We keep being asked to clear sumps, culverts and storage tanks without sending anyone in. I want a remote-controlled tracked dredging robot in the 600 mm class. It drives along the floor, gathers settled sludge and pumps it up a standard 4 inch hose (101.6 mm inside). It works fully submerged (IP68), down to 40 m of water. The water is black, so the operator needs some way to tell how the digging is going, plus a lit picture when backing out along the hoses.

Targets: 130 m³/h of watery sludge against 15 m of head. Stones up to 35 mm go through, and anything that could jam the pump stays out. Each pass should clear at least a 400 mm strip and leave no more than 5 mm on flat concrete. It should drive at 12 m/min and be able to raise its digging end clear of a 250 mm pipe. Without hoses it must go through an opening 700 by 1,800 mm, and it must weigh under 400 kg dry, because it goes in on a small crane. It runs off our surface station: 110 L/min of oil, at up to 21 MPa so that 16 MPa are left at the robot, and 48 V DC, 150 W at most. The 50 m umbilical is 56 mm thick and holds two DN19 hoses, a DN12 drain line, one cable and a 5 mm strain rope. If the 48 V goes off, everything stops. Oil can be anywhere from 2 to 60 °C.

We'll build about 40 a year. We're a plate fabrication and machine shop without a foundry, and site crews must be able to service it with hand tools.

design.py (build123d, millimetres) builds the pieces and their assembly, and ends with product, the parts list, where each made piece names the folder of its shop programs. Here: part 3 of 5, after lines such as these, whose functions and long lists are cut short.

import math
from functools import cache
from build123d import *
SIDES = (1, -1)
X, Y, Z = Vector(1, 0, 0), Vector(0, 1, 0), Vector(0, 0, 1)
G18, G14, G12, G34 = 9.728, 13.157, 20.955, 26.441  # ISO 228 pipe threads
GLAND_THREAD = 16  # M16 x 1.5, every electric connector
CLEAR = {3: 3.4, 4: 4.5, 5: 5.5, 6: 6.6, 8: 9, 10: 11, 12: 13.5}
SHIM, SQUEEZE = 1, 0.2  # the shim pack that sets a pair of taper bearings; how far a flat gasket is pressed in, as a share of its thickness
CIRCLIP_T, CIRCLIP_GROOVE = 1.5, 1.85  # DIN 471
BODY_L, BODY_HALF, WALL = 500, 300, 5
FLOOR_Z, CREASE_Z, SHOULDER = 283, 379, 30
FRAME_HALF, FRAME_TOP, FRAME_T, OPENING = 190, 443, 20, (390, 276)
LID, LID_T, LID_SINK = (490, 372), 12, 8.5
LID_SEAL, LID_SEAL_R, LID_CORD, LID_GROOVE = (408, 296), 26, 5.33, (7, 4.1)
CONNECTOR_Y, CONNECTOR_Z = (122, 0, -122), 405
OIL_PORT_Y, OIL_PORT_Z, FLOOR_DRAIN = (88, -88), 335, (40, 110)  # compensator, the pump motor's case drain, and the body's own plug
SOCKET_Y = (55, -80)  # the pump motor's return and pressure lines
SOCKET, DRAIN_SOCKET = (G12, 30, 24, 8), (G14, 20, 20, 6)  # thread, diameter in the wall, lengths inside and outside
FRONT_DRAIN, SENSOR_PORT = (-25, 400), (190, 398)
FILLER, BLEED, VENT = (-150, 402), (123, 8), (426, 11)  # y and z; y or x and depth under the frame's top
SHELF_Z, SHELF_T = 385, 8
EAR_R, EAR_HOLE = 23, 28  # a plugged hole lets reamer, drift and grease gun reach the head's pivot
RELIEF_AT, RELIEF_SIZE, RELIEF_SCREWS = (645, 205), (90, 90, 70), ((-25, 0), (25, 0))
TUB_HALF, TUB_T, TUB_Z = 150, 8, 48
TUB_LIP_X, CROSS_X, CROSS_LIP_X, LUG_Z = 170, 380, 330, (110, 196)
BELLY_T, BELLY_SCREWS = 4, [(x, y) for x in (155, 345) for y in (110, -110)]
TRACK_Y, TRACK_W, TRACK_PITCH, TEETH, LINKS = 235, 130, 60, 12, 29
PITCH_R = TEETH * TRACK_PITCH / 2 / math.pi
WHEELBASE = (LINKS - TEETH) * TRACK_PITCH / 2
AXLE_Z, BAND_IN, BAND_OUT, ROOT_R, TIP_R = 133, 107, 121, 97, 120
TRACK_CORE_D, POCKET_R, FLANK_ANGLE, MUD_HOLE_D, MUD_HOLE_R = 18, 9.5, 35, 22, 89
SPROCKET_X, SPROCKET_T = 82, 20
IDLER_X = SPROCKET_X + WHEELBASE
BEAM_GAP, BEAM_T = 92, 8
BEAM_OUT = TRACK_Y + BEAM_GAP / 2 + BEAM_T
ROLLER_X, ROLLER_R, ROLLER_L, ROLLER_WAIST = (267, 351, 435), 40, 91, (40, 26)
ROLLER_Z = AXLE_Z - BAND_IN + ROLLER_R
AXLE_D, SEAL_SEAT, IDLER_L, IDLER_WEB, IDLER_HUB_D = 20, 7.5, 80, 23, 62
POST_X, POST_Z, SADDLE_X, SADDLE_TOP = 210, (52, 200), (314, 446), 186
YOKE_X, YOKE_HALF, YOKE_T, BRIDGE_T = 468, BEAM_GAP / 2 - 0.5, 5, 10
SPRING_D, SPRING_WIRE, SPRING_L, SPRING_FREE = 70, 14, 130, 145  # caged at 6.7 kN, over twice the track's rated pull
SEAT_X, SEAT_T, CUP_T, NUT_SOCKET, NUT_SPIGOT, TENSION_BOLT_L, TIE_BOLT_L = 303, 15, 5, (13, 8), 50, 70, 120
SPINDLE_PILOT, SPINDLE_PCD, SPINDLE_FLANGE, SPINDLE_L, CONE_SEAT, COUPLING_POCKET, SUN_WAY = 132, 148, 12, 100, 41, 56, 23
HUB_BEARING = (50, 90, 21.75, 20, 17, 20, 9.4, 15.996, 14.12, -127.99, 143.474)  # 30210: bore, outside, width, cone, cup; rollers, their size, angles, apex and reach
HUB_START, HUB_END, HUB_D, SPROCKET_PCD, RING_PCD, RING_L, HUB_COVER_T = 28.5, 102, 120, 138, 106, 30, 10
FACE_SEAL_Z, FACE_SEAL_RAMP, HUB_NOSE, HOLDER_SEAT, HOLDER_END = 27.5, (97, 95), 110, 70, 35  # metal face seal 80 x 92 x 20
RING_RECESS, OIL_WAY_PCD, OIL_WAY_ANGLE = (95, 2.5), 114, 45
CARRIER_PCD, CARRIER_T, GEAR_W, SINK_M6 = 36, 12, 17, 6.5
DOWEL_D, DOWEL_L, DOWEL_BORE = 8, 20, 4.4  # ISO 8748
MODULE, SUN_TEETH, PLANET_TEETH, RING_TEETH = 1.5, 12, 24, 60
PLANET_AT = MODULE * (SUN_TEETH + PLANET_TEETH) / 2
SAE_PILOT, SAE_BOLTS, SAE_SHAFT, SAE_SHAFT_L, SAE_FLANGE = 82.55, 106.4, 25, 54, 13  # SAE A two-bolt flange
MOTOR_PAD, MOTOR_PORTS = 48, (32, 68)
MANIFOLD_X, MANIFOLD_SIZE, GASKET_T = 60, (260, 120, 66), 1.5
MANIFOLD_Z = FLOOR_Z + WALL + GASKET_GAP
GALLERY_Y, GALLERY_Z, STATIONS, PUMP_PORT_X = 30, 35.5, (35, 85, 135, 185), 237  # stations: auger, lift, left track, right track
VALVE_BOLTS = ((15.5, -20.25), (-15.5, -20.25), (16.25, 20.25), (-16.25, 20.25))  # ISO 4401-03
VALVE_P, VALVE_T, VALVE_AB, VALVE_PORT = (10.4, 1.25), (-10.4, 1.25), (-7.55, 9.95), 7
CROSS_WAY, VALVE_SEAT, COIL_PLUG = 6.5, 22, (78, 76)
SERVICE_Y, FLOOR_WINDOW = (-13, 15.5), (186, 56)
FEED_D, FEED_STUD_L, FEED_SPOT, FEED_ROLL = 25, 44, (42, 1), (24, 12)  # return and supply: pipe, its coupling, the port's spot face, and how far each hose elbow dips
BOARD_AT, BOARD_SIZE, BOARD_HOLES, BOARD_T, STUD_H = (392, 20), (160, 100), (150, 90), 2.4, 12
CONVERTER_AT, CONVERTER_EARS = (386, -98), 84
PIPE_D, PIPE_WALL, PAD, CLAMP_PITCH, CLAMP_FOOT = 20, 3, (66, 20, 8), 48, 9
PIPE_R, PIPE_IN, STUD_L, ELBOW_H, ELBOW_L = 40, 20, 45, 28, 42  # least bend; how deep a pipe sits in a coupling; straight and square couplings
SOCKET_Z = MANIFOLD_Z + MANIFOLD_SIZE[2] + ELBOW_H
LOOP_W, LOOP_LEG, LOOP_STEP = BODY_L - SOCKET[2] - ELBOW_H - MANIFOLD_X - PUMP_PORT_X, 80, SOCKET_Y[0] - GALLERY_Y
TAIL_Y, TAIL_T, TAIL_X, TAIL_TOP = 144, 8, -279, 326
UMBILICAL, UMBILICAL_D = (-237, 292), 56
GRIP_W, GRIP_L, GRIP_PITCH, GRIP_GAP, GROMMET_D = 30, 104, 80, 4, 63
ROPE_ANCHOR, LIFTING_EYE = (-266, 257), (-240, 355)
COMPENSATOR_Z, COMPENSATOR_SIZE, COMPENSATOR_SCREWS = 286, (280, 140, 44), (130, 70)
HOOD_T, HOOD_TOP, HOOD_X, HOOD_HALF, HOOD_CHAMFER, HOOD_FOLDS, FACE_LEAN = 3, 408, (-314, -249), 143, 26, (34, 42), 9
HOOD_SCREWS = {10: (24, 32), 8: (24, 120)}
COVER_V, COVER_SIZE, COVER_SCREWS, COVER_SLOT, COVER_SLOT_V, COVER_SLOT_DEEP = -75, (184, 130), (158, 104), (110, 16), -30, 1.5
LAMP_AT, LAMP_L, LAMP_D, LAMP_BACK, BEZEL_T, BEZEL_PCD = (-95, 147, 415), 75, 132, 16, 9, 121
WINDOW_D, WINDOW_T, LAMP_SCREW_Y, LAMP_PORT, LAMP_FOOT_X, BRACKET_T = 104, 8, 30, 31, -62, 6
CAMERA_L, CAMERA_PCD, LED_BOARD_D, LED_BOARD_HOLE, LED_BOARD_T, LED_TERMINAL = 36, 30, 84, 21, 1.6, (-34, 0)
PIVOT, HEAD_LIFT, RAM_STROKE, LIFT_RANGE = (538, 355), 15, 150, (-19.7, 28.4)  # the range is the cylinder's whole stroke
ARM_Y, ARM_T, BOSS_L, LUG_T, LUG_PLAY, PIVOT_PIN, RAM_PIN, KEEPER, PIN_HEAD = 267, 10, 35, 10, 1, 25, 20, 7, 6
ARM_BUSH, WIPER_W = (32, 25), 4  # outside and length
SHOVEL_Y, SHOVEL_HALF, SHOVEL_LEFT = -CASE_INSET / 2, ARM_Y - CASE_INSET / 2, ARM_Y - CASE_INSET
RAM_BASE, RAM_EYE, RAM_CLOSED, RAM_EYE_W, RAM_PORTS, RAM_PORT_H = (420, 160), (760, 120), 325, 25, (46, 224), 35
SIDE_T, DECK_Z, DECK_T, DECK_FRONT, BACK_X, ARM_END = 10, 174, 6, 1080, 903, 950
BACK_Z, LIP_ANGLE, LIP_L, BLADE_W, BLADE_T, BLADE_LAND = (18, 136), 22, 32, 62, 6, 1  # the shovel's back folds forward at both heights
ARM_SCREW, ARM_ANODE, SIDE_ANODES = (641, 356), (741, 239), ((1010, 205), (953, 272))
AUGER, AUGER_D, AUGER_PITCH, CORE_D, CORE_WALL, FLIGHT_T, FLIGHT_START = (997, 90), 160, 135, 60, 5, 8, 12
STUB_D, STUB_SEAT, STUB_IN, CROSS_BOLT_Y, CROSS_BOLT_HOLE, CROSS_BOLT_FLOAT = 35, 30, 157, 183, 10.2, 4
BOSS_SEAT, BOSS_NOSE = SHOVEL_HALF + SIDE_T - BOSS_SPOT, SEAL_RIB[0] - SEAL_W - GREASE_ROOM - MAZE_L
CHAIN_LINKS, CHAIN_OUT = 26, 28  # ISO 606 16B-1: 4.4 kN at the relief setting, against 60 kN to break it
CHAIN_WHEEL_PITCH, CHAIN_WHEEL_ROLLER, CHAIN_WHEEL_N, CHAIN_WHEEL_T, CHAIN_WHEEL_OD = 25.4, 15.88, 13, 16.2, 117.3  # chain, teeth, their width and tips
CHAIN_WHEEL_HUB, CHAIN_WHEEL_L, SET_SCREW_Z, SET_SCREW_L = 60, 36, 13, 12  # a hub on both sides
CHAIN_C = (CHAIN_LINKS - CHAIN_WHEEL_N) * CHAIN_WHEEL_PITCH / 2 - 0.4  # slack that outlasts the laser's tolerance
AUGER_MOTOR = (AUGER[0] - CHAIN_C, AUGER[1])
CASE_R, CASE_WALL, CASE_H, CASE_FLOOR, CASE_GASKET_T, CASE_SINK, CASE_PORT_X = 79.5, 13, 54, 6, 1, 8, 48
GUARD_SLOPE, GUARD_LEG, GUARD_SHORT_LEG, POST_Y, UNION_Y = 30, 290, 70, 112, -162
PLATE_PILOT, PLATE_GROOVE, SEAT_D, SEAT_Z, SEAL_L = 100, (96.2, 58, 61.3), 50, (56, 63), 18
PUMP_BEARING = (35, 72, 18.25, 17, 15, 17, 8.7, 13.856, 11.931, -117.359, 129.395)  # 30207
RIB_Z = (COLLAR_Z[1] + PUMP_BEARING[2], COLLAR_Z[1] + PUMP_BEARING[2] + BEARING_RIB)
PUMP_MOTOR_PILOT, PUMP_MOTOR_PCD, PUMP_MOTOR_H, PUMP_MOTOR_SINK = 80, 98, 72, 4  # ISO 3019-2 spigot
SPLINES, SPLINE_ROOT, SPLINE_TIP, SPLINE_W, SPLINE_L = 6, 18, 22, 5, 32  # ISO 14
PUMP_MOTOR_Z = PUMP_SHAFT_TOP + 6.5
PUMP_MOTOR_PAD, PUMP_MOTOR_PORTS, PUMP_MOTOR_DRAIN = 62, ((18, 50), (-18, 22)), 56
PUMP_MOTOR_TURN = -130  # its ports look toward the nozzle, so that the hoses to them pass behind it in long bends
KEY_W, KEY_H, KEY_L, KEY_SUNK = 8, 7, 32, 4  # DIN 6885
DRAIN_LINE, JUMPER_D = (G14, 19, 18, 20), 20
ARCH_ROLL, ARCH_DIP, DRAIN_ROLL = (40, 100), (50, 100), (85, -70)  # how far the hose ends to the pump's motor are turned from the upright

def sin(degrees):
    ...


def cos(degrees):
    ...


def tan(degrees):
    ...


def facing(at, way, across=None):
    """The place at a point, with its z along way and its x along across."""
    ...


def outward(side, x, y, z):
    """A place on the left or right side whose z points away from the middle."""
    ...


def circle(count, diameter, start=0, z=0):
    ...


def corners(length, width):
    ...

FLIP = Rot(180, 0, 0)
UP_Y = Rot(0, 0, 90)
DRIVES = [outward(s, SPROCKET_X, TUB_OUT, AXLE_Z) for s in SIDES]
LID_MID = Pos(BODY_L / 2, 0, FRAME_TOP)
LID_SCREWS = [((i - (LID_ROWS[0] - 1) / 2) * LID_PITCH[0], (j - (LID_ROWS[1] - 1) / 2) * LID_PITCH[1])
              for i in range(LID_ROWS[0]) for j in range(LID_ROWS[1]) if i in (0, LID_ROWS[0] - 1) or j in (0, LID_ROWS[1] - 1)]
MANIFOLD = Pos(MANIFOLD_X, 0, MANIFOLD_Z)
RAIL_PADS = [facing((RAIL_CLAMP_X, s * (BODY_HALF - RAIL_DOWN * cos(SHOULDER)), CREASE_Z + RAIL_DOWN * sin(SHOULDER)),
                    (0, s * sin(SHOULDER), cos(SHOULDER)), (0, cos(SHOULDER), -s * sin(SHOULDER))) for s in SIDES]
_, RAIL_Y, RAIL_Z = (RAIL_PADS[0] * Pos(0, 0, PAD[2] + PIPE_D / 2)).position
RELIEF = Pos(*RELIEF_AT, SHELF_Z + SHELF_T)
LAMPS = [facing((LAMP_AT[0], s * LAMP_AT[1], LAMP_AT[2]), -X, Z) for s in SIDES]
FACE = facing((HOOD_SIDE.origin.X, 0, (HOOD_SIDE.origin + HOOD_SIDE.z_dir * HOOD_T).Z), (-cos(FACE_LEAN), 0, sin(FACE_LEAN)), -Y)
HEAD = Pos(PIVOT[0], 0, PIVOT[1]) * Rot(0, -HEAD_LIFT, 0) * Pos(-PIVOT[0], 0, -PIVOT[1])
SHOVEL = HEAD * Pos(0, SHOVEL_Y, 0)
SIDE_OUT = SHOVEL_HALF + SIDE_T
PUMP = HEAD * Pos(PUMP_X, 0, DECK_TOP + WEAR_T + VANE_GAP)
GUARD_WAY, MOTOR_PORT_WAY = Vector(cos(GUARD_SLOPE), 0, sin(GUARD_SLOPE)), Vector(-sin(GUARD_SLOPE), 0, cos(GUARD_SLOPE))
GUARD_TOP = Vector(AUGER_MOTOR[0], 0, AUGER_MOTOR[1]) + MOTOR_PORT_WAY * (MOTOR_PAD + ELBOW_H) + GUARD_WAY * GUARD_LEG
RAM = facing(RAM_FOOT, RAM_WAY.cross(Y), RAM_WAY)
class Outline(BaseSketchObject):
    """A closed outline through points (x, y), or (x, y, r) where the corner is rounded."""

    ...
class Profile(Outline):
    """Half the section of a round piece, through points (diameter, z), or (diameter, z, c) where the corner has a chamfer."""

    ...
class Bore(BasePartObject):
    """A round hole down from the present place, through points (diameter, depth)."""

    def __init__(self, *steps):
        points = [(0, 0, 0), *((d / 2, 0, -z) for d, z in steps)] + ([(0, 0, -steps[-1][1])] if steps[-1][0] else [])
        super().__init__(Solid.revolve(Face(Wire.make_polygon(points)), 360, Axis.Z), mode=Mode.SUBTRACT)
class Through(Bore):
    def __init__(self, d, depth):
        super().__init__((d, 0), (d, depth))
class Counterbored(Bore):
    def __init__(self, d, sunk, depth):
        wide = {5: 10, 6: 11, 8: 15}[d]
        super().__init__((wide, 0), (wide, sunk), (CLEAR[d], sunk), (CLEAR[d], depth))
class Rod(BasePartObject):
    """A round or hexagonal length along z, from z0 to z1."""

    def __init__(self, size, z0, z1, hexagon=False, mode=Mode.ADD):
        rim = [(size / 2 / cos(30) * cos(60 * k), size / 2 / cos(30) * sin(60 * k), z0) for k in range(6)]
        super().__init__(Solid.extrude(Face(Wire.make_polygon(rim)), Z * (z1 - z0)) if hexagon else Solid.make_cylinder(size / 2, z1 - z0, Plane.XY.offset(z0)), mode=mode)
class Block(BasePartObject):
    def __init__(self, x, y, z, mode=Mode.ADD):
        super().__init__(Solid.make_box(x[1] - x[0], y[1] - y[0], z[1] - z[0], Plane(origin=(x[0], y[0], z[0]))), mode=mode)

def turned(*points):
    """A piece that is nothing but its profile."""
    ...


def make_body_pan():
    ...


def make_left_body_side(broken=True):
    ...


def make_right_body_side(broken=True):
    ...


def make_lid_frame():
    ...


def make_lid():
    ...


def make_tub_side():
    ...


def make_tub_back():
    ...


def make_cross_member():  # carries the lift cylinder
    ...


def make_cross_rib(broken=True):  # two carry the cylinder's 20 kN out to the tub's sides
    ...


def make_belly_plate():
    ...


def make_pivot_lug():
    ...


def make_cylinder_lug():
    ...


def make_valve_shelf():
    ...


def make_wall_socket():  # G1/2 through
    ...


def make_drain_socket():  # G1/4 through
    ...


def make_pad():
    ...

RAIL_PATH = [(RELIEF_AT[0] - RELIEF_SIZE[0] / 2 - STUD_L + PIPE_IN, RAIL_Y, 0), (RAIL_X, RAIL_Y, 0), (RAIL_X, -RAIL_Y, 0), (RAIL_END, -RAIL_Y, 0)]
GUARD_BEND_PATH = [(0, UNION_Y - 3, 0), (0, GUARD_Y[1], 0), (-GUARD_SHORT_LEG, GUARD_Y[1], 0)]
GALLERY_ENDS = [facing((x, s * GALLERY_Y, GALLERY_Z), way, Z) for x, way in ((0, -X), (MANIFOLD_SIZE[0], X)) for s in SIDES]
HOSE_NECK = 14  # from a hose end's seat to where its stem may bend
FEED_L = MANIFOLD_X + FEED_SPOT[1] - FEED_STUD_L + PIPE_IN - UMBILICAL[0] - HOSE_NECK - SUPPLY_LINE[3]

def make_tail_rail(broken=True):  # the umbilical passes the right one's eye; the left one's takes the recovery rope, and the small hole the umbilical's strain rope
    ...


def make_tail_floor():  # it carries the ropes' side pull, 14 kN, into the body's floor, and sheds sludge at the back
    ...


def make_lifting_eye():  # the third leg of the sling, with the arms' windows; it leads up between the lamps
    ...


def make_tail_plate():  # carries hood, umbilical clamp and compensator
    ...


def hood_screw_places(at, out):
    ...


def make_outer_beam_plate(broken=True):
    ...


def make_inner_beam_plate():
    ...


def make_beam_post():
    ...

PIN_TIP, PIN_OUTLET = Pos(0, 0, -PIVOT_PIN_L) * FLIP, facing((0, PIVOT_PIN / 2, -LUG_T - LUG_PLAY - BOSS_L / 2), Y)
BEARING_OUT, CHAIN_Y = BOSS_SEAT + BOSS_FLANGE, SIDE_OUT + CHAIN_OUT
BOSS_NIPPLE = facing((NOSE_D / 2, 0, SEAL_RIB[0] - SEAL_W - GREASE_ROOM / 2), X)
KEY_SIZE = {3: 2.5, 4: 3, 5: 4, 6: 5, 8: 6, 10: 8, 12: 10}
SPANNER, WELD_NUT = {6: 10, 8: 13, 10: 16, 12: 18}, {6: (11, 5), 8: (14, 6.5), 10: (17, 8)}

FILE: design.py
@cache
def make_screw(standard, d, length):
    with BuildPart() as screw:
        Rod(d, -length, 0)
        if standard == "ISO4017":
            Rod(SPANNER[d], 0, {6: 4, 8: 5.3, 10: 6.4, 12: 7.5}[d], hexagon=True)
        elif standard == "ISO4762":
            Rod({3: 5.5, 4: 7, 5: 8.5, 6: 10, 8: 13, 10: 16, 12: 18}[d], 0, d)
            Rod(KEY_SIZE[d], 0.45 * d, d, hexagon=True, mode=Mode.SUBTRACT)
        elif standard == "ISO7380":
            with BuildSketch(Plane.XZ):
                with BuildLine():
                    Polyline((0.35 * d, 0.55 * d), (0, 0.55 * d), (0, 0), (0.875 * d, 0), (0.875 * d, 0.08 * d))
                    RadiusArc((0.35 * d, 0.55 * d), (0.875 * d, 0.08 * d), d)
                make_face()
            revolve(axis=Axis.Z)
            Rod(KEY_SIZE[d - 2 if d > 6 else 5], 0.22 * d, d, hexagon=True, mode=Mode.SUBTRACT)
        else:
            with Locations((0, 0, -0.31 * d)):
                Cone(d / 2, 1.12 * d, 0.62 * d)
            Rod(KEY_SIZE[d - 1], -0.44 * d, 0, hexagon=True, mode=Mode.SUBTRACT)
    return screw.part


@cache
def make_nut(d, across, height):
    with BuildPart() as nut:
        Rod(across, 0, height, hexagon=True)
        Rod(d, 0, height, mode=Mode.SUBTRACT)
    return nut.part


@cache
def make_ring(inside, outside, height):
    """A washer, a bush, a bearing's ring, a band or a disc."""
    return turned((inside, 0), (outside, 0), (outside, height), (inside, height))


def make_plug(thread, length, collar, height, key):
    with BuildPart() as plug:
        Rod(thread, -length, 0)
        Rod(collar, 0, height)
        Rod(key, height - 5, height, hexagon=True, mode=Mode.SUBTRACT)
    return plug.part


def make_key():
    with BuildPart() as key:
        with BuildSketch():
            Rectangle(KEY_L, KEY_W)
        extrude(amount=KEY_H)
        chamfer(key.edges().filter_by(Plane.XY), 0.3)
    return key.part


def make_lip_seal(d, outside, width):
    """Its air side lies on z = 0; the rubber case is 0.25 larger than its bore."""
    outside += 0.25
    return turned((outside, 0), (outside, width), (outside - 4, width), (outside - 4, 2), (d + 4, 2), (d + 5, 0.9 * width), (d + 3, 0.95 * width), (d, 0.72 * width), (d + 2, 2), (d, 0.6), (d + 1, 0))


def make_face_seal_ring():
    """One of a pair; its lapped face lies on z = 0, and a rubber toric on its ramp presses it to the other."""
    return turned((82, 0), (92, 0), (92, 2), (86.5, 2.5), (84, 10), (80, 10), (80, 1))


def make_bladder(thread, collar, d, length):
    """A screw-in pressure compensator."""
    with BuildPart() as compensator:
        Rod(thread, -8 if thread == G18 else -11, 0)
        Rod(collar, 0, 16)
        with BuildSketch(Plane.XZ):
            Profile((0, 16), (d, 16, 2), (d, length, 2), (0, length))
        revolve(axis=Axis.Z)
        Rod(19, length, length + 6, hexagon=True)
        Rod(4, -11, 16, mode=Mode.SUBTRACT)
    return compensator.part


def make_arm_bush():
    d, length = ARM_BUSH
    return turned((PIVOT_PIN, -length / 2), (d + 0.06, -length / 2), (d + 0.06, length / 2), (PIVOT_PIN, length / 2), (PIVOT_PIN, 2), (PIVOT_PIN + 2, 1), (PIVOT_PIN + 2, -1), (PIVOT_PIN, -2))


def make_wiper():
    """Its lip points away from z = 0, so that grease gets out and sand not in."""
    d, outside = PIVOT_PIN, ARM_BUSH[0] + 0.45
    return turned((outside, 0), (outside, WIPER_W), (d + 5, WIPER_W), (d + 5, 1.5), (d + 3, 1.5), (d + 1.5, WIPER_W), (d - 0.2, WIPER_W - 0.5), (d + 1.5, 0))


def make_ear_plug():
    """It lies flush, and is 0.4 larger than its hole."""
    return turned((0, 0), (EAR_HOLE + 0.4, 0), (EAR_HOLE + 0.4, -WALL), (EAR_HOLE - 1, -WALL - 3), (EAR_HOLE - 5, -WALL - 3), (EAR_HOLE - 5, -2), (0, -2))


def make_grease_nipple():
    with BuildPart() as nipple:
        Rod(6, -5.5, 0)
        Rod(7, 0, 3, hexagon=True)
        with Locations((0, 0, 3)):
            Bore((5.5, 0), (2, 1.5))
    return nipple.part


def make_circlip(d, groove):
    """DIN 471, as it lies in its groove."""
    with BuildPart() as clip:
        with BuildSketch():
            Circle(groove / 2 + 0.15 * d)
            Circle(groove / 2, mode=Mode.SUBTRACT)
            Rectangle(d, 5, align=(Align.MIN, Align.CENTER), mode=Mode.SUBTRACT)
            with PolarLocations(groove / 2 + 0.075 * d, 2, -16, 64):
                Circle(1, mode=Mode.SUBTRACT)
        extrude(amount=CIRCLIP_T)
    return clip.part


def make_cup(bore, outside, width, cone, cup, rollers, roller, angle, lean, apex, reach):
    with BuildPart() as ring:
        Rod(outside, 0, cup)
        fillet(ring.edges().filter_by(GeomType.CIRCLE).sort_by(Axis.Z)[0], 1.5)
        Cone(0.04 - apex * tan(angle), 0.04 + (cup - apex) * tan(angle), cup, align=(Align.CENTER, Align.CENTER, Align.MIN), mode=Mode.SUBTRACT)
    return ring.part


def make_cone(bore, outside, width, cone, cup, rollers, roller, angle, lean, apex, reach):
    """The inner ring, with its cage and rollers."""
    taper, long, low, high = angle - lean, 0.68 * cone, width - 0.87 * cone, width - 0.19 * cone
    r_low, r_high = [(z - apex) * tan(lean - taper) + 0.05 for z in (low, high)]
    cage, flare = (bore + outside) / 4 + 0.2 * roller, 0.41 * cone * tan(lean)
    with BuildPart() as ring:
        with Locations((0, 0, (low + high) / 2)):
            Cone(cage - flare, cage + flare, 0.82 * cone)
            Cone(cage - flare - 0.12 * roller, cage + flare - 0.12 * roller, 0.82 * cone, mode=Mode.SUBTRACT)
        with Locations(*[p * Rot(0, lean, 0) * Pos(0, 0, reach) for p in circle(rollers, 0, 0, apex)]):
            Cone((reach - long / 2) * tan(taper), (reach + long / 2) * tan(taper), long)
        with BuildSketch(Plane.XZ):
            Outline((bore / 2, width - cone), (r_low + 0.12 * roller, width - cone), (r_low + 0.12 * roller, low), (r_low, low), (r_high, high), (r_high + 0.35 * roller, high),
                    (r_high + 0.35 * roller, width), (bore / 2, width, 1.5))
        revolve(axis=Axis.Z)
    return ring.part


def make_lid_seal():
    play = LID_GROOVE[0] - LID_CORD  # it lies against the groove's outer wall
    with BuildPart() as seal:
        with BuildSketch(mode=Mode.PRIVATE) as loop:
            RectangleRounded(LID_SEAL[0] + play, LID_SEAL[1] + play, LID_SEAL_R + play / 2)
        with BuildSketch(Plane(origin=((LID_SEAL[0] + play) / 2, 0, 0), z_dir=Y)):
            Circle(LID_CORD / 2)
        sweep(path=loop.wire())
    return seal.part


def make_o_ring(bore, cord):
    with BuildPart() as ring:
        Torus((bore + cord) / 2, cord / 2)
    return ring.part


def track_link(s):
    """The place on the pitch line, s from the top of the sprocket."""
    bow = TEETH * TRACK_PITCH / 2
    if s < WHEELBASE:
        return Pos(s, PITCH_R)
    if s < WHEELBASE + bow:
        return Pos(WHEELBASE, 0) * Rot(0, 0, -180 * (s - WHEELBASE) / bow) * Pos(0, PITCH_R)
    if s < 2 * WHEELBASE + bow:
        return Pos(2 * WHEELBASE + bow - s, -PITCH_R) * Rot(0, 0, 180)
    return Rot(0, 0, 180 - 180 * (s - 2 * WHEELBASE - bow) / bow) * Pos(0, PITCH_R)


def make_track():
    cores = [track_link(k * TRACK_PITCH) * Pos(0, -PITCH_R) for k in range(LINKS)]
    with BuildPart() as track:
        with BuildSketch():
            with Locations((WHEELBASE / 2, 0)):
                SlotCenterToCenter(WHEELBASE, 2 * BAND_OUT)
                SlotCenterToCenter(WHEELBASE, 2 * BAND_IN, mode=Mode.SUBTRACT)
        extrude(amount=TRACK_W / 2, both=True)
        with BuildSketch():  # tread lugs
            with Locations(*cores):
                Outline((-18, BAND_OUT - 3), (18, BAND_OUT - 3), (7, AXLE_Z, 8), (-7, AXLE_Z, 8))
        extrude(amount=TRACK_W / 2 - 4, both=True)
        with BuildSketch(Plane.XY.offset(TRACK_W / 2 - 10), Plane.XY.offset(4 - TRACK_W / 2)):  # the lugs' ends are arched
            with Locations(*cores):
                Outline((-9, BAND_OUT + 1), (9, BAND_OUT + 1), (0, AXLE_Z, 5))
        extrude(amount=6, mode=Mode.SUBTRACT)
        with Locations(*[track_link((k + 0.5) * TRACK_PITCH) * Pos(0, 3) for k in range(LINKS)]):  # windows for the sprocket's teeth
            Box(40, 30, SPROCKET_T + 4, mode=Mode.SUBTRACT)
        with Locations(*[p * Pos(0, ROOT_R + TRACK_CORE_D / 2) for p in cores]):  # steel cores, which the teeth drive
            Cylinder(TRACK_CORE_D / 2, 30)
        with BuildSketch(Plane.XY.offset(13), Plane.XY.offset(-22)):  # guide horns
            with Locations(*cores):
                Outline((-12, BAND_IN + 2), (-5, BAND_IN - 18), (5, BAND_IN - 18), (12, BAND_IN + 2))
        extrude(amount=9)
    return track.part

def make_orbital_motor(length):
    with BuildPart() as case:
        with BuildSketch():
            Outline((0, -88, 12), (55, 0, 43), (0, 88, 12), (-55, 0, 43))
            Circle(SAE_BOLTS / 2 + 12, mode=Mode.INTERSECT)
            with PolarLocations(SAE_BOLTS / 2, 2, 90):
                Circle(CLEAR[12] / 2, mode=Mode.SUBTRACT)
        extrude(amount=-SAE_FLANGE)
        Rod(SAE_PILOT, 0, 6)
        Rod(78, -length, -SAE_FLANGE)
        Rod(80, 12 - length, -92)
        Block((0, MOTOR_PAD), (-19, 19), (-MOTOR_PORTS[1] - 18, -SAE_FLANGE))
        with Locations(*[facing((MOTOR_PAD, 0, -z), X) for z in MOTOR_PORTS]):
            Through(G12, 15)
        Rod(SAE_SHAFT + 0.06, -10, 6, mode=Mode.SUBTRACT)
        Rod(36.06, -60.2, -9.8, mode=Mode.SUBTRACT)
    return case.part


def make_orbital_shaft():
    with BuildPart() as shaft:
        Rod(36, -60, -10)
        Rod(SAE_SHAFT, -10, SAE_SHAFT_L)
        Block((0, SAE_SHAFT / 2 + 3), (-KEY_W / 2, KEY_W / 2), (SAE_SHAFT_L - 35, SAE_SHAFT_L - 3))
    return shaft.part


GEAR_Z = SPINDLE_L + CARRIER_T + 0.5


def make_sun_shaft():
    end = SAE_SHAFT_L - TUB_T
    with BuildPart() as sun:
        Rod(36, 2, end + 8)
        Rod(15, end + 8, GEAR_Z)
        Rod(MODULE * (SUN_TEETH + 2.6), GEAR_Z - 4, GEAR_Z - 0.2)  # over the tips of its shifted teeth, where they stand out of the mesh
        Rod(MODULE * SUN_TEETH - 0.2, GEAR_Z - 4, GEAR_Z + GEAR_W)
        Rod(SAE_SHAFT, 2, end, mode=Mode.SUBTRACT)
        Block((0, SAE_SHAFT / 2 + 3.3), (-KEY_W / 2, KEY_W / 2), (2, end), mode=Mode.SUBTRACT)
    return sun.part


def make_planet_carrier():
    with BuildPart() as carrier:
        Rod(76, 0, CARRIER_T)
        Rod(SUN_WAY, 0, CARRIER_T, mode=Mode.SUBTRACT)
        with Locations(*circle(3, 2 * PLANET_AT)):
            Rod(14, CARRIER_T, CARRIER_T + GEAR_W - 1.7)
            Rod(19, CARRIER_T + GEAR_W - 1.7, CARRIER_T + GEAR_W + 0.3)
        with Locations(*circle(3, CARRIER_PCD, 60, CARRIER_T)):
            Counterbored(6, SINK_M6, CARRIER_T)
        with Locations(*circle(3, CARRIER_PCD)):
            Rod(DOWEL_D, 0, 10, mode=Mode.SUBTRACT)
    return carrier.part


def make_carrier_dowel():
    """A coiled pin as fitted; it is 8.3 to 8.55 free, grips both holes without play and gives to their pitch. Each takes 11 kN at the peak torque, and shears at 26."""
    tip, taper = DOWEL_D - 0.3, 2
    return turned((DOWEL_BORE, 0), (tip, 0), (DOWEL_D, taper), (DOWEL_D, DOWEL_L - taper), (tip, DOWEL_L), (DOWEL_BORE, DOWEL_L))


def make_planet():
    d = MODULE * PLANET_TEETH - 0.2
    return turned((14.06, 0), (d, 0), (d, GEAR_W), (20, GEAR_W), (20, GEAR_W - 2.5), (14.06, GEAR_W - 2.5))


def make_ring_gear():  # its teeth end at a recess, which centres the cover
    pitch, (recess, deep) = MODULE * RING_TEETH + 0.2, RING_RECESS
    with BuildPart() as ring:
        with BuildSketch(Plane.XZ):
            Profile((84, -3), (HUB_BEARING[1] - 0.1, -3, 0.5), (HUB_BEARING[1] - 0.1, 0), (HUB_D, 0), (HUB_D, RING_L),
                    (recess, RING_L), (recess, RING_L - deep), (pitch, RING_L - deep), (pitch, 6), (84, 6))
        revolve(axis=Axis.Z)
        with Locations(*circle(8, RING_PCD, 22.5, RING_L)):
            Through(CLEAR[6], RING_L)
    return ring.part


def ram_eye(x, way):
    with BuildPart() as eye:
        with BuildSketch(Plane.XZ):
            with Locations((x + way * 12, 0)):
                Rectangle(24, 32)
            with Locations((x, 0)):
                Circle(20)
                Circle(RAM_PIN / 2 + 0.05, mode=Mode.SUBTRACT)
        extrude(amount=RAM_EYE_W / 2, both=True)
    return eye.part


def make_cylinder_barrel():
    front = RAM_CLOSED - 36
    with BuildPart() as barrel:
        with BuildSketch(Plane.XY):
            Outline((24, 0), (42, 0), (42, 20), (front - 65, 20), (front - 65, 12.55), (front, 12.55), (front, 25, 2), (24, 25, 2))
        revolve(axis=Axis.X)
        for x in RAM_PORTS:  # a check valve at each port holds the head, and a pipe pilots each from the other
            Block((x - 14, x + 30), (-12, 12), (21, RAM_PORT_H))
        with Locations(facing((0, 0, 30), X)):
            Rod(8, RAM_PORTS[0] + 30, RAM_PORTS[1] - 14)
        with Locations(*[(x, 0, 0) for x in RAM_PORTS]):
            Rod(G14, RAM_PORT_H - 12, RAM_PORT_H, mode=Mode.SUBTRACT)
            Rod(6, 18, RAM_PORT_H, mode=Mode.SUBTRACT)
        add(ram_eye(0, 1))
    return barrel.part


def make_cylinder_rod():
    with BuildPart() as rod:
        with Locations(facing((0, 0, 0), X)):
            Rod(39.9, 42, 74)
            Rod(25, 74, RAM_CLOSED - 22)
        add(ram_eye(RAM_CLOSED, -1))
    return rod.part


CHAIN_R = CHAIN_WHEEL_PITCH / 2 / sin(180 / CHAIN_WHEEL_N)


def set_screws(bore, z):
    """One on the shaft and one on the key."""
    return [facing(u * (r + SET_SCREW_L) + Z * z, u) for u, r in ((Y, bore / 2), (X, bore / 2 + KEY_H - KEY_SUNK))]


def chain_wheel(bore, screws_z):
    seat, flank = 0.505 * CHAIN_WHEEL_ROLLER, 0.12 * CHAIN_WHEEL_ROLLER * (CHAIN_WHEEL_N + 2)  # radii of a roller's seat and of the tooth's flank
    t = math.radians(70 - 45 / CHAIN_WHEEL_N)  # half the angle that the seat spans
    half, side, root = CHAIN_WHEEL_T / 2, 0.13 * CHAIN_WHEEL_PITCH, CHAIN_WHEEL_OD - CHAIN_WHEEL_PITCH  # the teeth narrow from the root to the tips
    end = (CHAIN_R - seat * math.cos(t), seat * math.sin(t))  # where seat and flank meet
    mid, (fx, fy) = CHAIN_R - seat, (CHAIN_R - (seat + flank) * math.cos(t), (seat + flank) * math.sin(t))  # seat's floor; flank's centre
    far = math.hypot(fx, fy)
    r = min(CHAIN_WHEEL_OD / 2 + 0.3, far + 0.98 * flank)
    turn = math.atan2(fy, fx) - math.acos((far ** 2 + r ** 2 - flank ** 2) / (2 * far * r))
    tip = (r * math.cos(turn), r * math.sin(turn))  # where the flank leaves the tips' circle
    a = (math.atan2(end[1] - fy, end[0] - fx) + math.atan2(tip[1] - fy, tip[0] - fx)) / 2
    on = (fx + flank * math.cos(a), fy + flank * math.sin(a))
    upper = [(CHAIN_WHEEL_OD, half - side), (root, half), (CHAIN_WHEEL_HUB, half), (CHAIN_WHEEL_HUB, CHAIN_WHEEL_L / 2), (bore, CHAIN_WHEEL_L / 2)]
    with BuildPart() as sprocket:
        with BuildSketch(Plane.XZ):
            Profile(*upper, *[(d, -z) for d, z in upper[::-1]])
        revolve(axis=Axis.Z)
        with BuildSketch(mode=Mode.PRIVATE) as gap:
            with BuildLine():  # between two teeth
                ThreePointArc(end, (mid, 0), (end[0], -end[1]))
                ThreePointArc((end[0], -end[1]), (on[0], -on[1]), (tip[0], -tip[1]))
                Polyline((tip[0], -tip[1]), (r + 1, -tip[1]), (r + 1, tip[1]), tip)
                ThreePointArc(tip, on, end)
            make_face()
        with BuildSketch(Plane.XY.offset(-half)):
            with PolarLocations(0, CHAIN_WHEEL_N):
                add(gap.sketch)
        extrude(amount=CHAIN_WHEEL_T, mode=Mode.SUBTRACT)
        Block((0, bore / 2 + 3.3), (-KEY_W / 2, KEY_W / 2), (-CHAIN_WHEEL_L, CHAIN_WHEEL_L), mode=Mode.SUBTRACT)
        with Locations(*[facing(u * CHAIN_WHEEL_HUB / 2 + Z * screws_z, u) for u in (X, Y)]):
            Through(6, CHAIN_WHEEL_HUB / 2)
    return sprocket.part


def make_chain_wheel():
    return chain_wheel(STUB_SEAT, SET_SCREW_Z)


def make_motor_chain_wheel():
    return chain_wheel(SAE_SHAFT, -SET_SCREW_Z)


def make_set_screw(d, length):
    with BuildPart() as screw:
        with BuildSketch(Plane.XZ):
            Profile((0, -length), (d, -length, 1), (d, 0), (0, 0))
        revolve(axis=Axis.Z)
        Rod(d / 2, -3.5, 0, hexagon=True, mode=Mode.SUBTRACT)
    return screw.part


def make_chain():
    """Two rows of plates, and rollers where it wraps the wheels and along both runs."""
    run, step = (CHAIN_LINKS - CHAIN_WHEEL_N) / 2, 360 / CHAIN_WHEEL_N
    inner, outer, height, pin, pin_l = 17.02 / 2, 32 / 2, 21, 8.28, 36.1
    pins = []
    for k in range(CHAIN_LINKS):
        half, s = divmod(k, CHAIN_LINKS // 2)
        at = Pos(CHAIN_C * (s / run - 0.5), CHAIN_R) if s < run else Pos(CHAIN_C / 2, 0) * Rot(0, 0, (run - s) * step) * Pos(0, CHAIN_R)
        pins.append(Rot(0, 0, 180 * half) * at)
    with BuildPart() as chain:
        with BuildSketch(Plane.XY.offset(inner), Plane.XY.offset(-outer)):
            SlotCenterToCenter(CHAIN_C, 2 * CHAIN_R + height)
            SlotCenterToCenter(CHAIN_C, 2 * CHAIN_R - height, mode=Mode.SUBTRACT)
        extrude(amount=outer - inner)
        with Locations(*pins):
            Rod(CHAIN_WHEEL_ROLLER, -inner, inner)
            Rod(pin, -pin_l / 2, pin_l / 2)
    return chain.part


PUMP_MOTOR_LINES = [facing((PUMP_MOTOR_PAD, u, z), X, Z) for u, z in PUMP_MOTOR_PORTS]  # return and pressure
PUMP_MOTOR_LEAK = facing((0, -PUMP_MOTOR_PAD, PUMP_MOTOR_DRAIN), -Y, Z)


def make_pump_motor():
    with BuildPart() as case:
        with BuildSketch(Plane.XZ):
            Profile((20.1, -6), (PUMP_MOTOR_PILOT, -6, 0.5), (PUMP_MOTOR_PILOT, 0), (118, 0), (118, PUMP_MOTOR_H - 24), (115, PUMP_MOTOR_H - 23), (118, PUMP_MOTOR_H - 22),
                    (118, PUMP_MOTOR_H, 3), (52, PUMP_MOTOR_H), (48, PUMP_MOTOR_H + 4), (0, PUMP_MOTOR_H + 4), (0, 55.2), (60.1, 55.2), (60.1, 9.8), (20.1, 9.8))
        revolve(axis=Axis.Z)
        Block((46, PUMP_MOTOR_PAD), (-34, 34), (6, PUMP_MOTOR_H - 4))
        with Locations(PUMP_MOTOR_LEAK):
            Rod(24, -10, 0)
            Through(G14, 15)
        with Locations(*circle(4, PUMP_MOTOR_PCD, 45, PUMP_MOTOR_H)):
            Counterbored(8, PUMP_MOTOR_SINK, PUMP_MOTOR_H)
        with Locations(*circle(4, 80, 0, PUMP_MOTOR_H)):
            Rod(13, 0, 5, hexagon=True)
        with Locations(*PUMP_MOTOR_LINES):
            Through(G12, 15)
    return case.part


def make_pump_motor_shaft():
    with BuildPart() as shaft:
        Rod(60, 10, 55)
        Rod(20, -6, 10)
        Rod(SPLINE_ROOT, -5 - SPLINE_L, -6)
        with PolarLocations(0, SPLINES):
            Block((0, SPLINE_TIP / 2 - 0.2), (-SPLINE_W / 2, SPLINE_W / 2), (-5 - SPLINE_L, -7))
    return shaft.part


def make_seal_head():
    """The turning half of the mechanical seal: bellows, spring and carbide ring."""
    coils = [(d, 3 + 2.5 * k + dz) for k in range(4) for d, dz in ((45, 0), (50, 0.6), (50, 1.9))]
    grip = PUMP_BEARING[0] - 0.08  # the bellows is tight on its shaft
    return turned((grip, 0), (50, 0), (50, 2.4), *coils, (45, 13), (51, 13), (51, 16), (45, 16), (45, SEAL_L), (37, SEAL_L), (37, 12), (grip, 12))


def make_valve():
    with BuildPart() as valve:
        Block((-23, 23), (-34, 34), (0, 50))
        with Locations(*[facing((0, s * 34, 27), Y * s) for s in SIDES]):
            Rod(44, 0, 60)
            Rod(26, 60, 70)
        with Locations(*[(0, s * COIL_PLUG[0], 0) for s in SIDES]):
            Block((-14, 14), (-14, 14), (45, COIL_PLUG[1]))
        with Locations(*[(u, v, 50) for u, v in VALVE_BOLTS]):
            Counterbored(5, 50 - VALVE_SEAT, 50)
        with Locations(*[Pos(p) * FLIP for p in (VALVE_P, VALVE_T, *[(0, v) for v in VALVE_AB])]):
            Through(VALVE_PORT, 20)
    return valve.part


PUMP_VALVE_Y = SOCKET_Y[1] - ELBOW_L - LOOP_STEP + STUD_L + GALLERY_Y
PUMP_VALVE_OUT, PUMP_VALVE_COIL = facing((0, PUMP_VALVE_Y, ELBOW_H), -Y), facing((22, -40, 36), X, Z)


def make_pump_valve():
    with BuildPart() as valve:
        Rod(G12, -13, 0)
        Rod(30, 0, 12, hexagon=True)
        Block((-22, 22), (PUMP_VALVE_Y, 20), (12, 60))
        Rod(32, 60, 76, hexagon=True)  # the pressure compensator's cartridge
        with Locations(PUMP_VALVE_COIL):
            Rod(36, 0, 34)
        with Locations(PUMP_VALVE_OUT):
            Through(G12, 15)
        Rod(15, -13, 30, mode=Mode.SUBTRACT)
    return valve.part


RELIEF_PIPE = facing((-RELIEF_SIZE[0] / 2, RAIL_Y - RELIEF_AT[1], RAIL_Z - SHELF_Z - SHELF_T), -X)
RELIEF_OUT = facing((RELIEF_SIZE[0] / 2, -6, 44), X)
RELIEF_INLETS = [facing((x, -RELIEF_SIZE[1] / 2, 22), -Y, -Z) for x in (-20, 20)]
RELIEF_SENSOR = facing((-RELIEF_SIZE[0] / 2, -18, 44), -X, Z)


def make_relief_block():
    length, width, height = RELIEF_SIZE
    with BuildPart() as block:
        Block((-length / 2, length / 2), (-width / 2, width / 2), (0, height - 14))
        Block((-length / 2 + 14, length / 2 - 6), (-width / 2, width / 2), (height - 14, height))
        Block((-length / 2, -length / 2 + 14), (6, width / 2), (height - 14, height))
        with Locations((8, 18, height), (8, -18, height)):  # the two relief cartridges
            Rod(22, 0, 8, hexagon=True)
        with Locations(RELIEF_PIPE, RELIEF_OUT):
            Through(G12, 15)
        with Locations(*RELIEF_INLETS, RELIEF_SENSOR):
            Through(G14, 13)
        with Locations(*[Pos(p) * FLIP for p in RELIEF_SCREWS]):
            Through(8, 15)
    return block.part


def make_pressure_sensor():
    with BuildPart() as sensor:
        Rod(G14, -11, 0)
        Rod(22, 0, 8, hexagon=True)
        Rod(26, 8, 26)
        Block((-14, 22), (-14, 14), (26, 50))
    return sensor.part


def hose_tip(line, angle=0):
    """Where the hose leaves its end fitting; the stem bends toward +x."""
    _, _, hose, radius = line
    return Pos(radius, 0, HOSE_NECK) * Rot(0, angle, 0) * Pos(-radius, 0, hose + 12)


@cache
def make_hose_end(line, angle=0):
    """It screws into a port or, if it has no thread, bites on the feed pipe with a cutting ring."""
    thread, across, hose, radius = line
    bore, ferrule = min(round(0.6 * hose), round(0.5 * across)), hose + 10
    with BuildPart() as end:
        if thread:
            Rod(thread, -11 if thread == G14 else -13, 0)
        else:
            Rod(46, 2 - PIPE_IN, 0, hexagon=True)
            Rod(FEED_D, -PIPE_IN, 0, mode=Mode.SUBTRACT)
        Rod(across, 0, HOSE_NECK - 2, hexagon=True)
        Rod(bore + 4, HOSE_NECK - 2, HOSE_NECK)
        Rod(bore, -13, HOSE_NECK, mode=Mode.SUBTRACT)
        if angle:
            with BuildSketch(Plane.XY.offset(HOSE_NECK)):
                Circle(bore / 2 + 2)
                Circle(bore / 2, mode=Mode.SUBTRACT)
            revolve(axis=Axis((radius, 0, HOSE_NECK), Y), revolution_arc=angle)
        with Locations(hose_tip(line, angle)):
            add(turned((bore, -ferrule - 2), (bore + 4, -ferrule - 2), (bore + 4, -ferrule), (hose + 5, -ferrule, 1.5), (hose + 5, 0, 1), (bore, 0)))
    return end.part


def make_feed_stud():
    """ISO 8434-1, size 25 S; its G3/4 stud has a captive seal to ISO 1179-2."""
    with BuildPart() as coupling:
        Rod(G34, -16, 0)
        Rod(32, 0, 3)
        Rod(41, 3, 15, hexagon=True)
        Rod(36, 15, FEED_STUD_L - 24)
        Rod(46, FEED_STUD_L - 24, FEED_STUD_L, hexagon=True)
        Rod(FEED_D, FEED_STUD_L - PIPE_IN, FEED_STUD_L, mode=Mode.SUBTRACT)
        Rod(17, -16, FEED_STUD_L, mode=Mode.SUBTRACT)
    return coupling.part


def make_pipe_stud(elbow):
    """A cutting-ring coupling from a G1/2 port to the pipe, straight or square."""
    mouth = facing((ELBOW_L, 0, ELBOW_H), X) if elbow else Pos(0, 0, STUD_L)
    with BuildPart() as coupling:
        Rod(G12, -13, 0)
        Rod(27, 0, 10, hexagon=True)
        Rod(24, 10, ELBOW_H + 12 * elbow)
        with Locations(mouth):
            Rod(23, -ELBOW_L, -18)
            Rod(30, -18, 0, hexagon=True)
            Rod(PIPE_D, -PIPE_IN, 0, mode=Mode.SUBTRACT)
            Rod(14, -ELBOW_L, 0, mode=Mode.SUBTRACT)
        Rod(13, -13, ELBOW_H + 5 * elbow, mode=Mode.SUBTRACT)
    return coupling.part


def make_pipe_union():
    with BuildPart() as union:
        Rod(24, -7, 7)
        Rod(27, -3, 3, hexagon=True)
        Rod(14, -7, 7, mode=Mode.SUBTRACT)
        with Locations(Pos(), FLIP):
            Rod(30, 7, 3 + PIPE_IN, hexagon=True)
            Rod(PIPE_D, 3, 3 + PIPE_IN, mode=Mode.SUBTRACT)
    return union.part


PIPE_TAIL_L = 44


def make_pipe_tail():
    """A cutting-ring nut on the pipe's end, with the crimped ferrule of a hose."""
    with BuildPart() as tail:
        Rod(30, -PIPE_IN + 4, 2, hexagon=True)
        Rod(20, 2, 4)
        Rod(24, 4, 12, hexagon=True)
        Rod(18, 12, 15)
        Rod(JUMPER_D + 6, 15, PIPE_TAIL_L)
        Rod(PIPE_D, -PIPE_IN, 0, mode=Mode.SUBTRACT)
        Rod(12, 0, PIPE_TAIL_L, mode=Mode.SUBTRACT)
    return tail.part


def make_tube_gland():
    with BuildPart() as gland:
        Rod(40, -12, 0)
        Rod(46, 0, 6, hexagon=True)
        Rod(40, 6, 12)
        Rod(44, 12, 28, hexagon=True)
        Rod(FEED_D, -12, 28, mode=Mode.SUBTRACT)
    return gland.part


ELBOW_TIP, STRAIGHT_TIP, CONNECTOR_TAIL = facing((30, 0, 20), X), Pos(0, 0, 48), Pos(0, 0, -12) * FLIP


def make_connector(tip):
    with BuildPart() as connector:
        Rod(GLAND_THREAD, -12, 0)
        Rod(22, 0, 7, hexagon=True)
        Rod(20, 7, 30)
        with Locations(tip):
            Rod(17, -30, -14)
            Rod(20, -14, 0)
    return connector.part


def make_filler():
    with BuildPart() as coupling:
        Rod(G14, -11, 0)
        Rod(19, 0, 10, hexagon=True)
        Rod(14, 10, 16)
        Rod(18, 16, 34)
    return coupling.part


ROPE_TERMINAL_L = 66


def make_grommet():  # it lines the clamp and the tail rail's eye
    rail, mouth = -GRIP_W / 2 - TAIL_T, GRIP_W / 2 + 6
    return turned((UMBILICAL_D, rail - 3), (GROMMET_D + 9, rail - 3, 1), (GROMMET_D + 9, rail), (GROMMET_D, rail), (GROMMET_D, mouth, 1), (UMBILICAL_D, mouth, 1))


def make_rope_terminal():
    with BuildPart() as terminal:
        Rod(8, -30, 12)
        Rod(9, 12, ROPE_TERMINAL_L)
    return terminal.part


def make_compensator():
    """A flat diaphragm can, charged with 0.5 L at 20 C: the body's 31 L of oil shrink by 0.4 L at 2 C, and grow by 0.85 L at 60 C."""
    length, height, deep = COMPENSATOR_SIZE
    with BuildPart() as compensator:
        with BuildSketch():
            RectangleRounded(length, height, 12)
        extrude(amount=-deep)
        chamfer(compensator.faces().sort_by(Axis.Z)[0].edges(), 4)
        with Locations((OIL_PORT_Y[0], 0, WALL + 1)):
            Rod(26, -WALL - 1, 0)
            Through(G14, 13)
        with Locations(*corners(*COMPENSATOR_SCREWS)):
            Through(8, 13)
    return compensator.part


def make_camera():
    with BuildPart() as camera:
        Rod(6, -7, 0)
        Rod(38, 0, CAMERA_L)
        Rod(LED_BOARD_HOLE - 1, CAMERA_L, CAMERA_L + 13)
        with Locations((0, 0, CAMERA_L + 13)):
            Bore((16, 0), (9, 2))
        with Locations(*circle(3, CAMERA_PCD, 0, CAMERA_L)):
            Through(3, 9)
    return camera.part


def make_weld_bush():
    return turned((0, 0), (9, 0), (9, 1), (7, 1), (7, STUD_H), (3, STUD_H), (3, 3), (0, 3))


def make_converter():
    with BuildPart() as converter:
        Block((-35, 35), (-35, 35), (0, 28))
        with BuildSketch():
            SlotCenterToCenter(CONVERTER_EARS, 14)
            with GridLocations(CONVERTER_EARS, 0, 2, 1):
                Circle(CLEAR[3] / 2, mode=Mode.SUBTRACT)
        extrude(amount=2)
        with Locations(*[(0, 10 * k, 28) for k in range(-2, 3)]):  # cooling fins
            Box(70, 5, 10, mode=Mode.SUBTRACT)
    return converter.part


# ---------------------------------------------------------------- places


def both_ends(places, z):
    return [p * turn * Pos(0, 0, z) for p in places for turn in (Rot(0, 0, 0), FLIP)]


def on(frames, places):
    return [f * p for f in frames for p in places]


def pair(y, frame=Pos()):
    return [frame * Pos(0, s * y, 0) for s in SIDES]


ROLLERS = [outward(s, x, TRACK_Y, ROLLER_Z) for s in SIDES for x in ROLLER_X]
IDLERS = [outward(s, IDLER_X, TRACK_Y, AXLE_Z) for s in SIDES]
TENSIONERS = [facing((0, s * TRACK_Y, AXLE_Z), X) for s in SIDES]
YOKES = pair(TRACK_Y, Pos(YOKE_X, 0, AXLE_Z))
SPRING_X = (YOKE_X - CUP_T - SPRING_L, YOKE_X - CUP_T)
SPRING_NUT_X = SPRING_X[0] - CUP_T
TRAVEL_MOTORS = on(DRIVES, [Pos(0, 0, -TUB_T)])
FACE_SEALS = both_ends(on(DRIVES, [Pos(0, 0, FACE_SEAL_Z)]), 0)  # on each side the turning half, then the standing one
HUB_BEARINGS = on(DRIVES, [Pos(0, 0, CONE_SEAT + HUB_BEARING[2]) * FLIP, Pos(0, 0, SPINDLE_L - SHIM - HUB_BEARING[2])])
PLANETS = on(DRIVES, circle(3, 2 * PLANET_AT, 0, GEAR_Z))
HUB_COVERS = on(DRIVES, [Pos(0, 0, HUB_END + RING_L)])
MANIFOLD_TOP = MANIFOLD * Pos(0, 0, MANIFOLD_SIZE[2])
VALVES = [MANIFOLD_TOP * Pos(x, 0, 0) for x in STATIONS]
PUMP_VALVE = MANIFOLD_TOP * Pos(PUMP_PORT_X, -GALLERY_Y, 0)
GALLERY_PORTS = on(on([MANIFOLD], GALLERY_ENDS), [Pos(0, 0, -FEED_SPOT[1])])
FEED_PIPES = on(GALLERY_PORTS[:2], [Pos(0, 0, FEED_STUD_L - PIPE_IN)])
GLANDS = [facing((0, s * GALLERY_Y, MANIFOLD_Z + GALLERY_Z), -X, Z) for s in SIDES]
SOCKETS = [facing((BODY_L, y, SOCKET_Z), X, Z) for y in SOCKET_Y]
DRAIN_SOCKETS = [*(facing((0, y, OIL_PORT_Z), -X) for y in OIL_PORT_Y), facing((BODY_L, *FRONT_DRAIN), X, Z), Pos(*FLOOR_DRAIN, FLOOR_Z + WALL), facing((BODY_L, *FILLER), X)]
BLEED_PORT = facing((BODY_L, BLEED[0], FRAME_TOP - BLEED[1]), X)
BOARD = Pos(*BOARD_AT, FLOOR_Z + WALL + STUD_H) * UP_Y
CONVERTER = Pos(*CONVERTER_AT, FLOOR_Z + WALL + STUD_H)
BOARD_STUDS, CONVERTER_STUDS = [BOARD * Pos(p) for p in corners(*BOARD_HOLES)], on([CONVERTER], circle(2, CONVERTER_EARS))
LAMP_PADS = [Pos(LAMP_FOOT_X, s * LAMP_AT[1], TAIL_TOP) * UP_Y for s in SIDES]
GRIP = facing((UMBILICAL[0], -TAIL_Y - TAIL_T / 2 - GRIP_W / 2, UMBILICAL[1]), -Y, X)
GRIP_SCREWS = [GRIP * facing((UMBILICAL[0] - TAIL_X, s * GRIP_PITCH / 2, 0), X) for s in SIDES]
ROPE = facing((ROPE_ANCHOR[0], TAIL_Y - TAIL_T / 2, ROPE_ANCHOR[1]), -Y, Z)
COMPENSATOR = facing((TAIL_X - WALL, 0, COMPENSATOR_Z), X, Y)
COVER = FACE * Pos(0, COVER_V, HOOD_T)
WELD_NUTS = {6: [FACE * Pos(u, COVER_V + v) * FLIP for u, v in corners(*COVER_SCREWS)], 10: on(hood_screw_places(HOOD_SCREWS[10], -WALL), [FLIP]),
             8: (on(hood_screw_places(HOOD_SCREWS[8], -WALL), [FLIP]) + [facing((TAIL_X - WALL, p.position.Y, p.position.Z), -X) for p in GRIP_SCREWS]
                 + [Pos(x, y, TUB_Z + WALL) for x, y in BELLY_SCREWS[:2]])}
PIVOT_LUG_Y = (ARM_Y + LUG_PLAY + LUG_T / 2, ARM_Y - BOSS_L - LUG_PLAY - LUG_T / 2)
RAM_LUG_Y = RAM_EYE_W / 2 + LUG_PLAY + LUG_T / 2
PIVOT_PINS = [facing((PIVOT[0], s * (PIVOT_LUG_Y[1] - LUG_T / 2), PIVOT[1]), -Y * s, Z) for s in SIDES]
RAM_PINS = [frame * facing((x, RAM_LUG_Y + LUG_T / 2, z), Y, Z) for frame, (x, z) in ((Pos(), RAM_BASE), (HEAD, RAM_EYE))]
BOSSES = [HEAD * outward(s, PIVOT[0], ARM_Y, PIVOT[1]) for s in SIDES]
EAR_PLUGS = [outward(s, PIVOT[0], BODY_HALF, PIVOT[1]) for s in SIDES]
ANODES = [frame * outward(s, x, y, z) for frame, places, y in ((HEAD, [ARM_ANODE] * 2, ARM_Y), (SHOVEL, SIDE_ANODES, SIDE_OUT)) for s, (x, z) in zip(SIDES, places)]
AUGER_AT = SHOVEL * outward(1, AUGER[0], 0, AUGER[1]) * Rot(0, 0, 270 / CHAIN_WHEEL_N)
FLIGHTS = [Rot(0, 0, 180 * k) * Pos(0, 0, FLIGHT_START + k * AUGER_PITCH / 2) for k in range(3)]
AUGER_BOSSES = [SHOVEL * outward(s, AUGER[0], BOSS_SEAT, AUGER[1]) for s in SIDES]
AUGER_DRIVE = HEAD * facing((AUGER_MOTOR[0], SHOVEL_LEFT, AUGER_MOTOR[1]), Y, MOTOR_PORT_WAY)
AUGER_DRIVE_SHAFT = HEAD * outward(1, AUGER_MOTOR[0], SHOVEL_LEFT, AUGER_MOTOR[1]) * Rot(0, 0, 90)
CHAIN_WHEELS = [AUGER_AT * Pos(0, 0, CHAIN_Y), AUGER_DRIVE_SHAFT * Pos(0, 0, SIDE_T + CHAIN_OUT)]
WHEEL_SCREWS = on(CHAIN_WHEELS[:1], set_screws(STUB_SEAT, SET_SCREW_Z)) + on(CHAIN_WHEELS[1:], set_screws(SAE_SHAFT, -SET_SCREW_Z))
BLADE_SEAT = facing((BACK_X, 0, BACK_Z[0]), (-sin(LIP_ANGLE), 0, -cos(LIP_ANGLE)), (cos(LIP_ANGLE), 0, -sin(LIP_ANGLE))) * Pos(8, 0, -WALL - BLADE_T)
BLADE = SHOVEL * BLADE_SEAT
GREASE_POINTS = (on(ROLLERS, [facing((ROLLER_WAIST[0] / 2, 0, 0), X)]) + on(IDLERS, [facing((IDLER_HUB_D / 2, 0, 0), X)])
                 + on(AUGER_BOSSES, [BOSS_NIPPLE]) + on(PIVOT_PINS, [PIN_TIP]))
CASE = SHOVEL * outward(1, AUGER[0] - CHAIN_C / 2, SIDE_OUT, AUGER[1])
CASE_RIM = CASE * Pos(0, 0, CASE_GASKET_T * (1 - SQUEEZE))
PUMP_BEARINGS = [PUMP * Pos(0, 0, RIB_Z[0]) * FLIP, PUMP * Pos(0, 0, RIB_Z[1])]
PUMP_MOTOR = PUMP * Pos(0, 0, PUMP_MOTOR_Z) * Rot(0, 0, PUMP_MOTOR_TURN)
GUARD = HEAD * facing(GUARD_TOP, MOTOR_PORT_WAY, GUARD_WAY)
CLAMPS = on(RAIL_PADS, [Pos(0, 0, PAD[2])]) + [HEAD * Pos(GUARD_TOP.X, s * POST_Y, GUARD_TOP.Z - PIPE_D / 2) for s in SIDES]
CLAMP_HOLES = circle(2, CLAMP_PITCH)
ORBITAL_PORTS = [facing((MOTOR_PAD, 0, -z), X, -Y) for z in MOTOR_PORTS]

# Hose ends and connectors; each is the place of the port that it screws into
SERVICE_PORTS = [MANIFOLD * facing((x, y, 0), -Z, X) for x in STATIONS for y in SERVICE_Y]
DRAIN_MOUTHS, DRAIN_TAILS = on(DRAIN_SOCKETS, [Pos(0, 0, DRAIN_SOCKET[3])]), on(DRAIN_SOCKETS, [Pos(0, 0, -DRAIN_SOCKET[2]) * FLIP])
BYPASS_PORTS = DRAIN_TAILS[1:3]
TAIL_PORTS = DRAIN_MOUTHS[:2] + [COMPENSATOR * Pos(OIL_PORT_Y[0], 0, WALL + 1)]
ELBOW_PORTS = [RAM * facing((x, 0, RAM_PORT_H), Z, -X) for x in RAM_PORTS] + on([RELIEF], RELIEF_INLETS)
DRAIN_PORTS = [port * Rot(0, 0, roll) for port, roll in zip((DRAIN_MOUTHS[2], PUMP_MOTOR * PUMP_MOTOR_LEAK), DRAIN_ROLL)]

MOTOR_LINE_PORTS = on(TRAVEL_MOTORS, ORBITAL_PORTS) + [RELIEF * RELIEF_OUT, AUGER_DRIVE * ORBITAL_PORTS[1]]
INNER_PORTS = [socket * Pos(0, 0, -SOCKET[2]) * FLIP * Rot(0, 0, 90 * s) for s, socket in zip(SIDES, SOCKETS)]  # their elbows look outward
PRESSURE_PORT = PUMP_VALVE * PUMP_VALVE_OUT
RETURN_PORT = MANIFOLD_TOP * Pos(PUMP_PORT_X, GALLERY_Y, 0) * UP_Y
LOOPS = [Pos(MANIFOLD_X + PUMP_PORT_X, SOCKET_Y[0] + ELBOW_L - PIPE_IN, SOCKET_Z),
         Pos(MANIFOLD_X + PUMP_PORT_X + LOOP_W, SOCKET_Y[1] - ELBOW_L + PIPE_IN - LOOP_STEP, SOCKET_Z) * Rot(0, 0, 180)]
ARCH_PORTS = [socket * Pos(0, 0, SOCKET[3]) * Rot(0, 0, -roll) for socket, roll in zip(SOCKETS, ARCH_ROLL)]
ARCH_ENDS = [PUMP_MOTOR * port * Rot(0, 0, dip) for port, dip in zip(PUMP_MOTOR_LINES, ARCH_DIP)]
SUPPLY_PORTS = [facing((tube * Pos(0, 0, FEED_L)).position, -X, (0, -cos(roll), -sin(roll))) for tube, roll in zip(FEED_PIPES, FEED_ROLL)]
PIPE_TAILS = [Pos(0, 0, RAIL_Z) * facing(RAIL_PATH[-1], X), GUARD * facing(GUARD_BEND_PATH[-1], -X)]
ELBOW_CONNECTORS = ([facing((0, y, CONNECTOR_Z), -X, -Y * s) for s, y in zip(SIDES, CONNECTOR_Y[::2])]
                    + [lamp * facing((-LAMP_PORT, 0, 0), -Z, -Y * s) for s, lamp in zip(SIDES, LAMPS)] + [facing((BODY_L, *SENSOR_PORT), X, Z)])
MAIN_CONNECTOR = facing((0, CONNECTOR_Y[1], CONNECTOR_Z), -X)
CONNECTOR_NUTS = on([*ELBOW_CONNECTORS[:2], MAIN_CONNECTOR, ELBOW_CONNECTORS[4]], [Pos(0, 0, -WALL) * FLIP])
BANDS = [facing((232, -506, 124), (0.92, -0.18, -0.36)), facing((655, -553, 33), (1, -0.04, 0)), facing((1579, -531, 33), (1, -0.16, 0))]

if __name__ == "__main__":
    def copies(places, piece):
        return [place * piece for place in places]

    def cap(d, length):
        return make_screw("ISO4762", d, length)

    def bolt(d, length):
        return make_screw("ISO4017", d, length)

    def button(d, length):
        return make_screw("ISO7380", d, length)

    def lifted(places, z):
        return on(places, [Pos(0, 0, z)])

    assembly = Compound(children=[
        Pos() * make_body_pan(),  # Body pan-1
        Pos() * make_left_body_side(),  # Left body side-1
        Pos() * make_right_body_side(),  # Right body side-1
        *copies(EAR_PLUGS, make_ear_plug()),  # Ear plug
        LID_MID * make_lid_frame(),  # Lid frame-1
        *copies(pair(TUB_HALF + TUB_T / 2), make_tub_side()),  # Tub side
        Pos() * make_tub_back(),  # Tub back-1
        Pos() * make_cross_member(),  # Cross member-1
        *copies(pair(RAM_LUG_Y), make_cylinder_lug()),  # Cylinder lug
        *copies([Pos(CROSS_X, 0, z) for z in (LUG_Z[0] - TUB_T, LUG_Z[1])], make_cross_rib()),  # Cross rib
        *copies([Pos(0, s * y, 0) for s in SIDES for y in PIVOT_LUG_Y], make_pivot_lug()),  # Pivot lug
        Pos(0, 0, SHELF_Z) * make_valve_shelf(),  # Valve shelf-1
        *copies(SOCKETS, make_wall_socket()),  # Wall socket
        *copies(DRAIN_SOCKETS, make_drain_socket()),  # Drain socket
        DRAIN_TAILS[3] * make_plug(G14, 12, 18, 3, 6),  # Drain plug-1
        DRAIN_MOUTHS[4] * make_filler(),  # Filler-1
        *copies(pair(TAIL_Y), make_tail_rail()),  # Tail rail
        Pos() * make_tail_floor(),  # Tail floor-1
        Pos() * make_tail_plate(),  # Tail plate-1
        Pos() * make_lifting_eye(),  # Lifting eye-1
        *copies(RAIL_PADS + LAMP_PADS, make_pad()),  # Pad
        *copies(lifted(BOARD_STUDS + CONVERTER_STUDS, -STUD_H), make_weld_bush()),  # Weld bush
        *copies(WELD_NUTS[6], make_nut(6, *WELD_NUT[6])),  # Small weld nut
        *copies(WELD_NUTS[8], make_nut(8, *WELD_NUT[8])),  # Weld nut
        *copies(WELD_NUTS[10], make_nut(10, *WELD_NUT[10])),  # Large weld nut
        Pos(0, 0, TUB_Z) * make_belly_plate(),  # Belly plate-1
        *copies([Pos(x, y, TUB_Z - BELLY_T) * FLIP for x, y in BELLY_SCREWS], button(8, 16)),  # Belly screw
        LID_MID * Pos(0, 0, LID_GROOVE[1] / 2) * make_lid_seal(),  # Lid seal-1
        LID_MID * make_lid(),  # Lid-1
        *copies([LID_MID * Pos(x, y, LID_T - LID_SINK) for x, y in LID_SCREWS], cap(8, 12)),  # Lid screw

        *copies(pair(BEAM_OUT - BEAM_T / 2), make_outer_beam_plate()),  # Outer beam plate
        *copies(pair(TRACK_Y - BEAM_GAP / 2 - BEAM_T / 2), make_inner_beam_plate()),  # Inner beam plate
        *copies([Pos(0, 0, sum(POST_Z) / 2) * Rot(a, 0, 0) for a in (0, 180)], make_beam_post()),  # Beam post
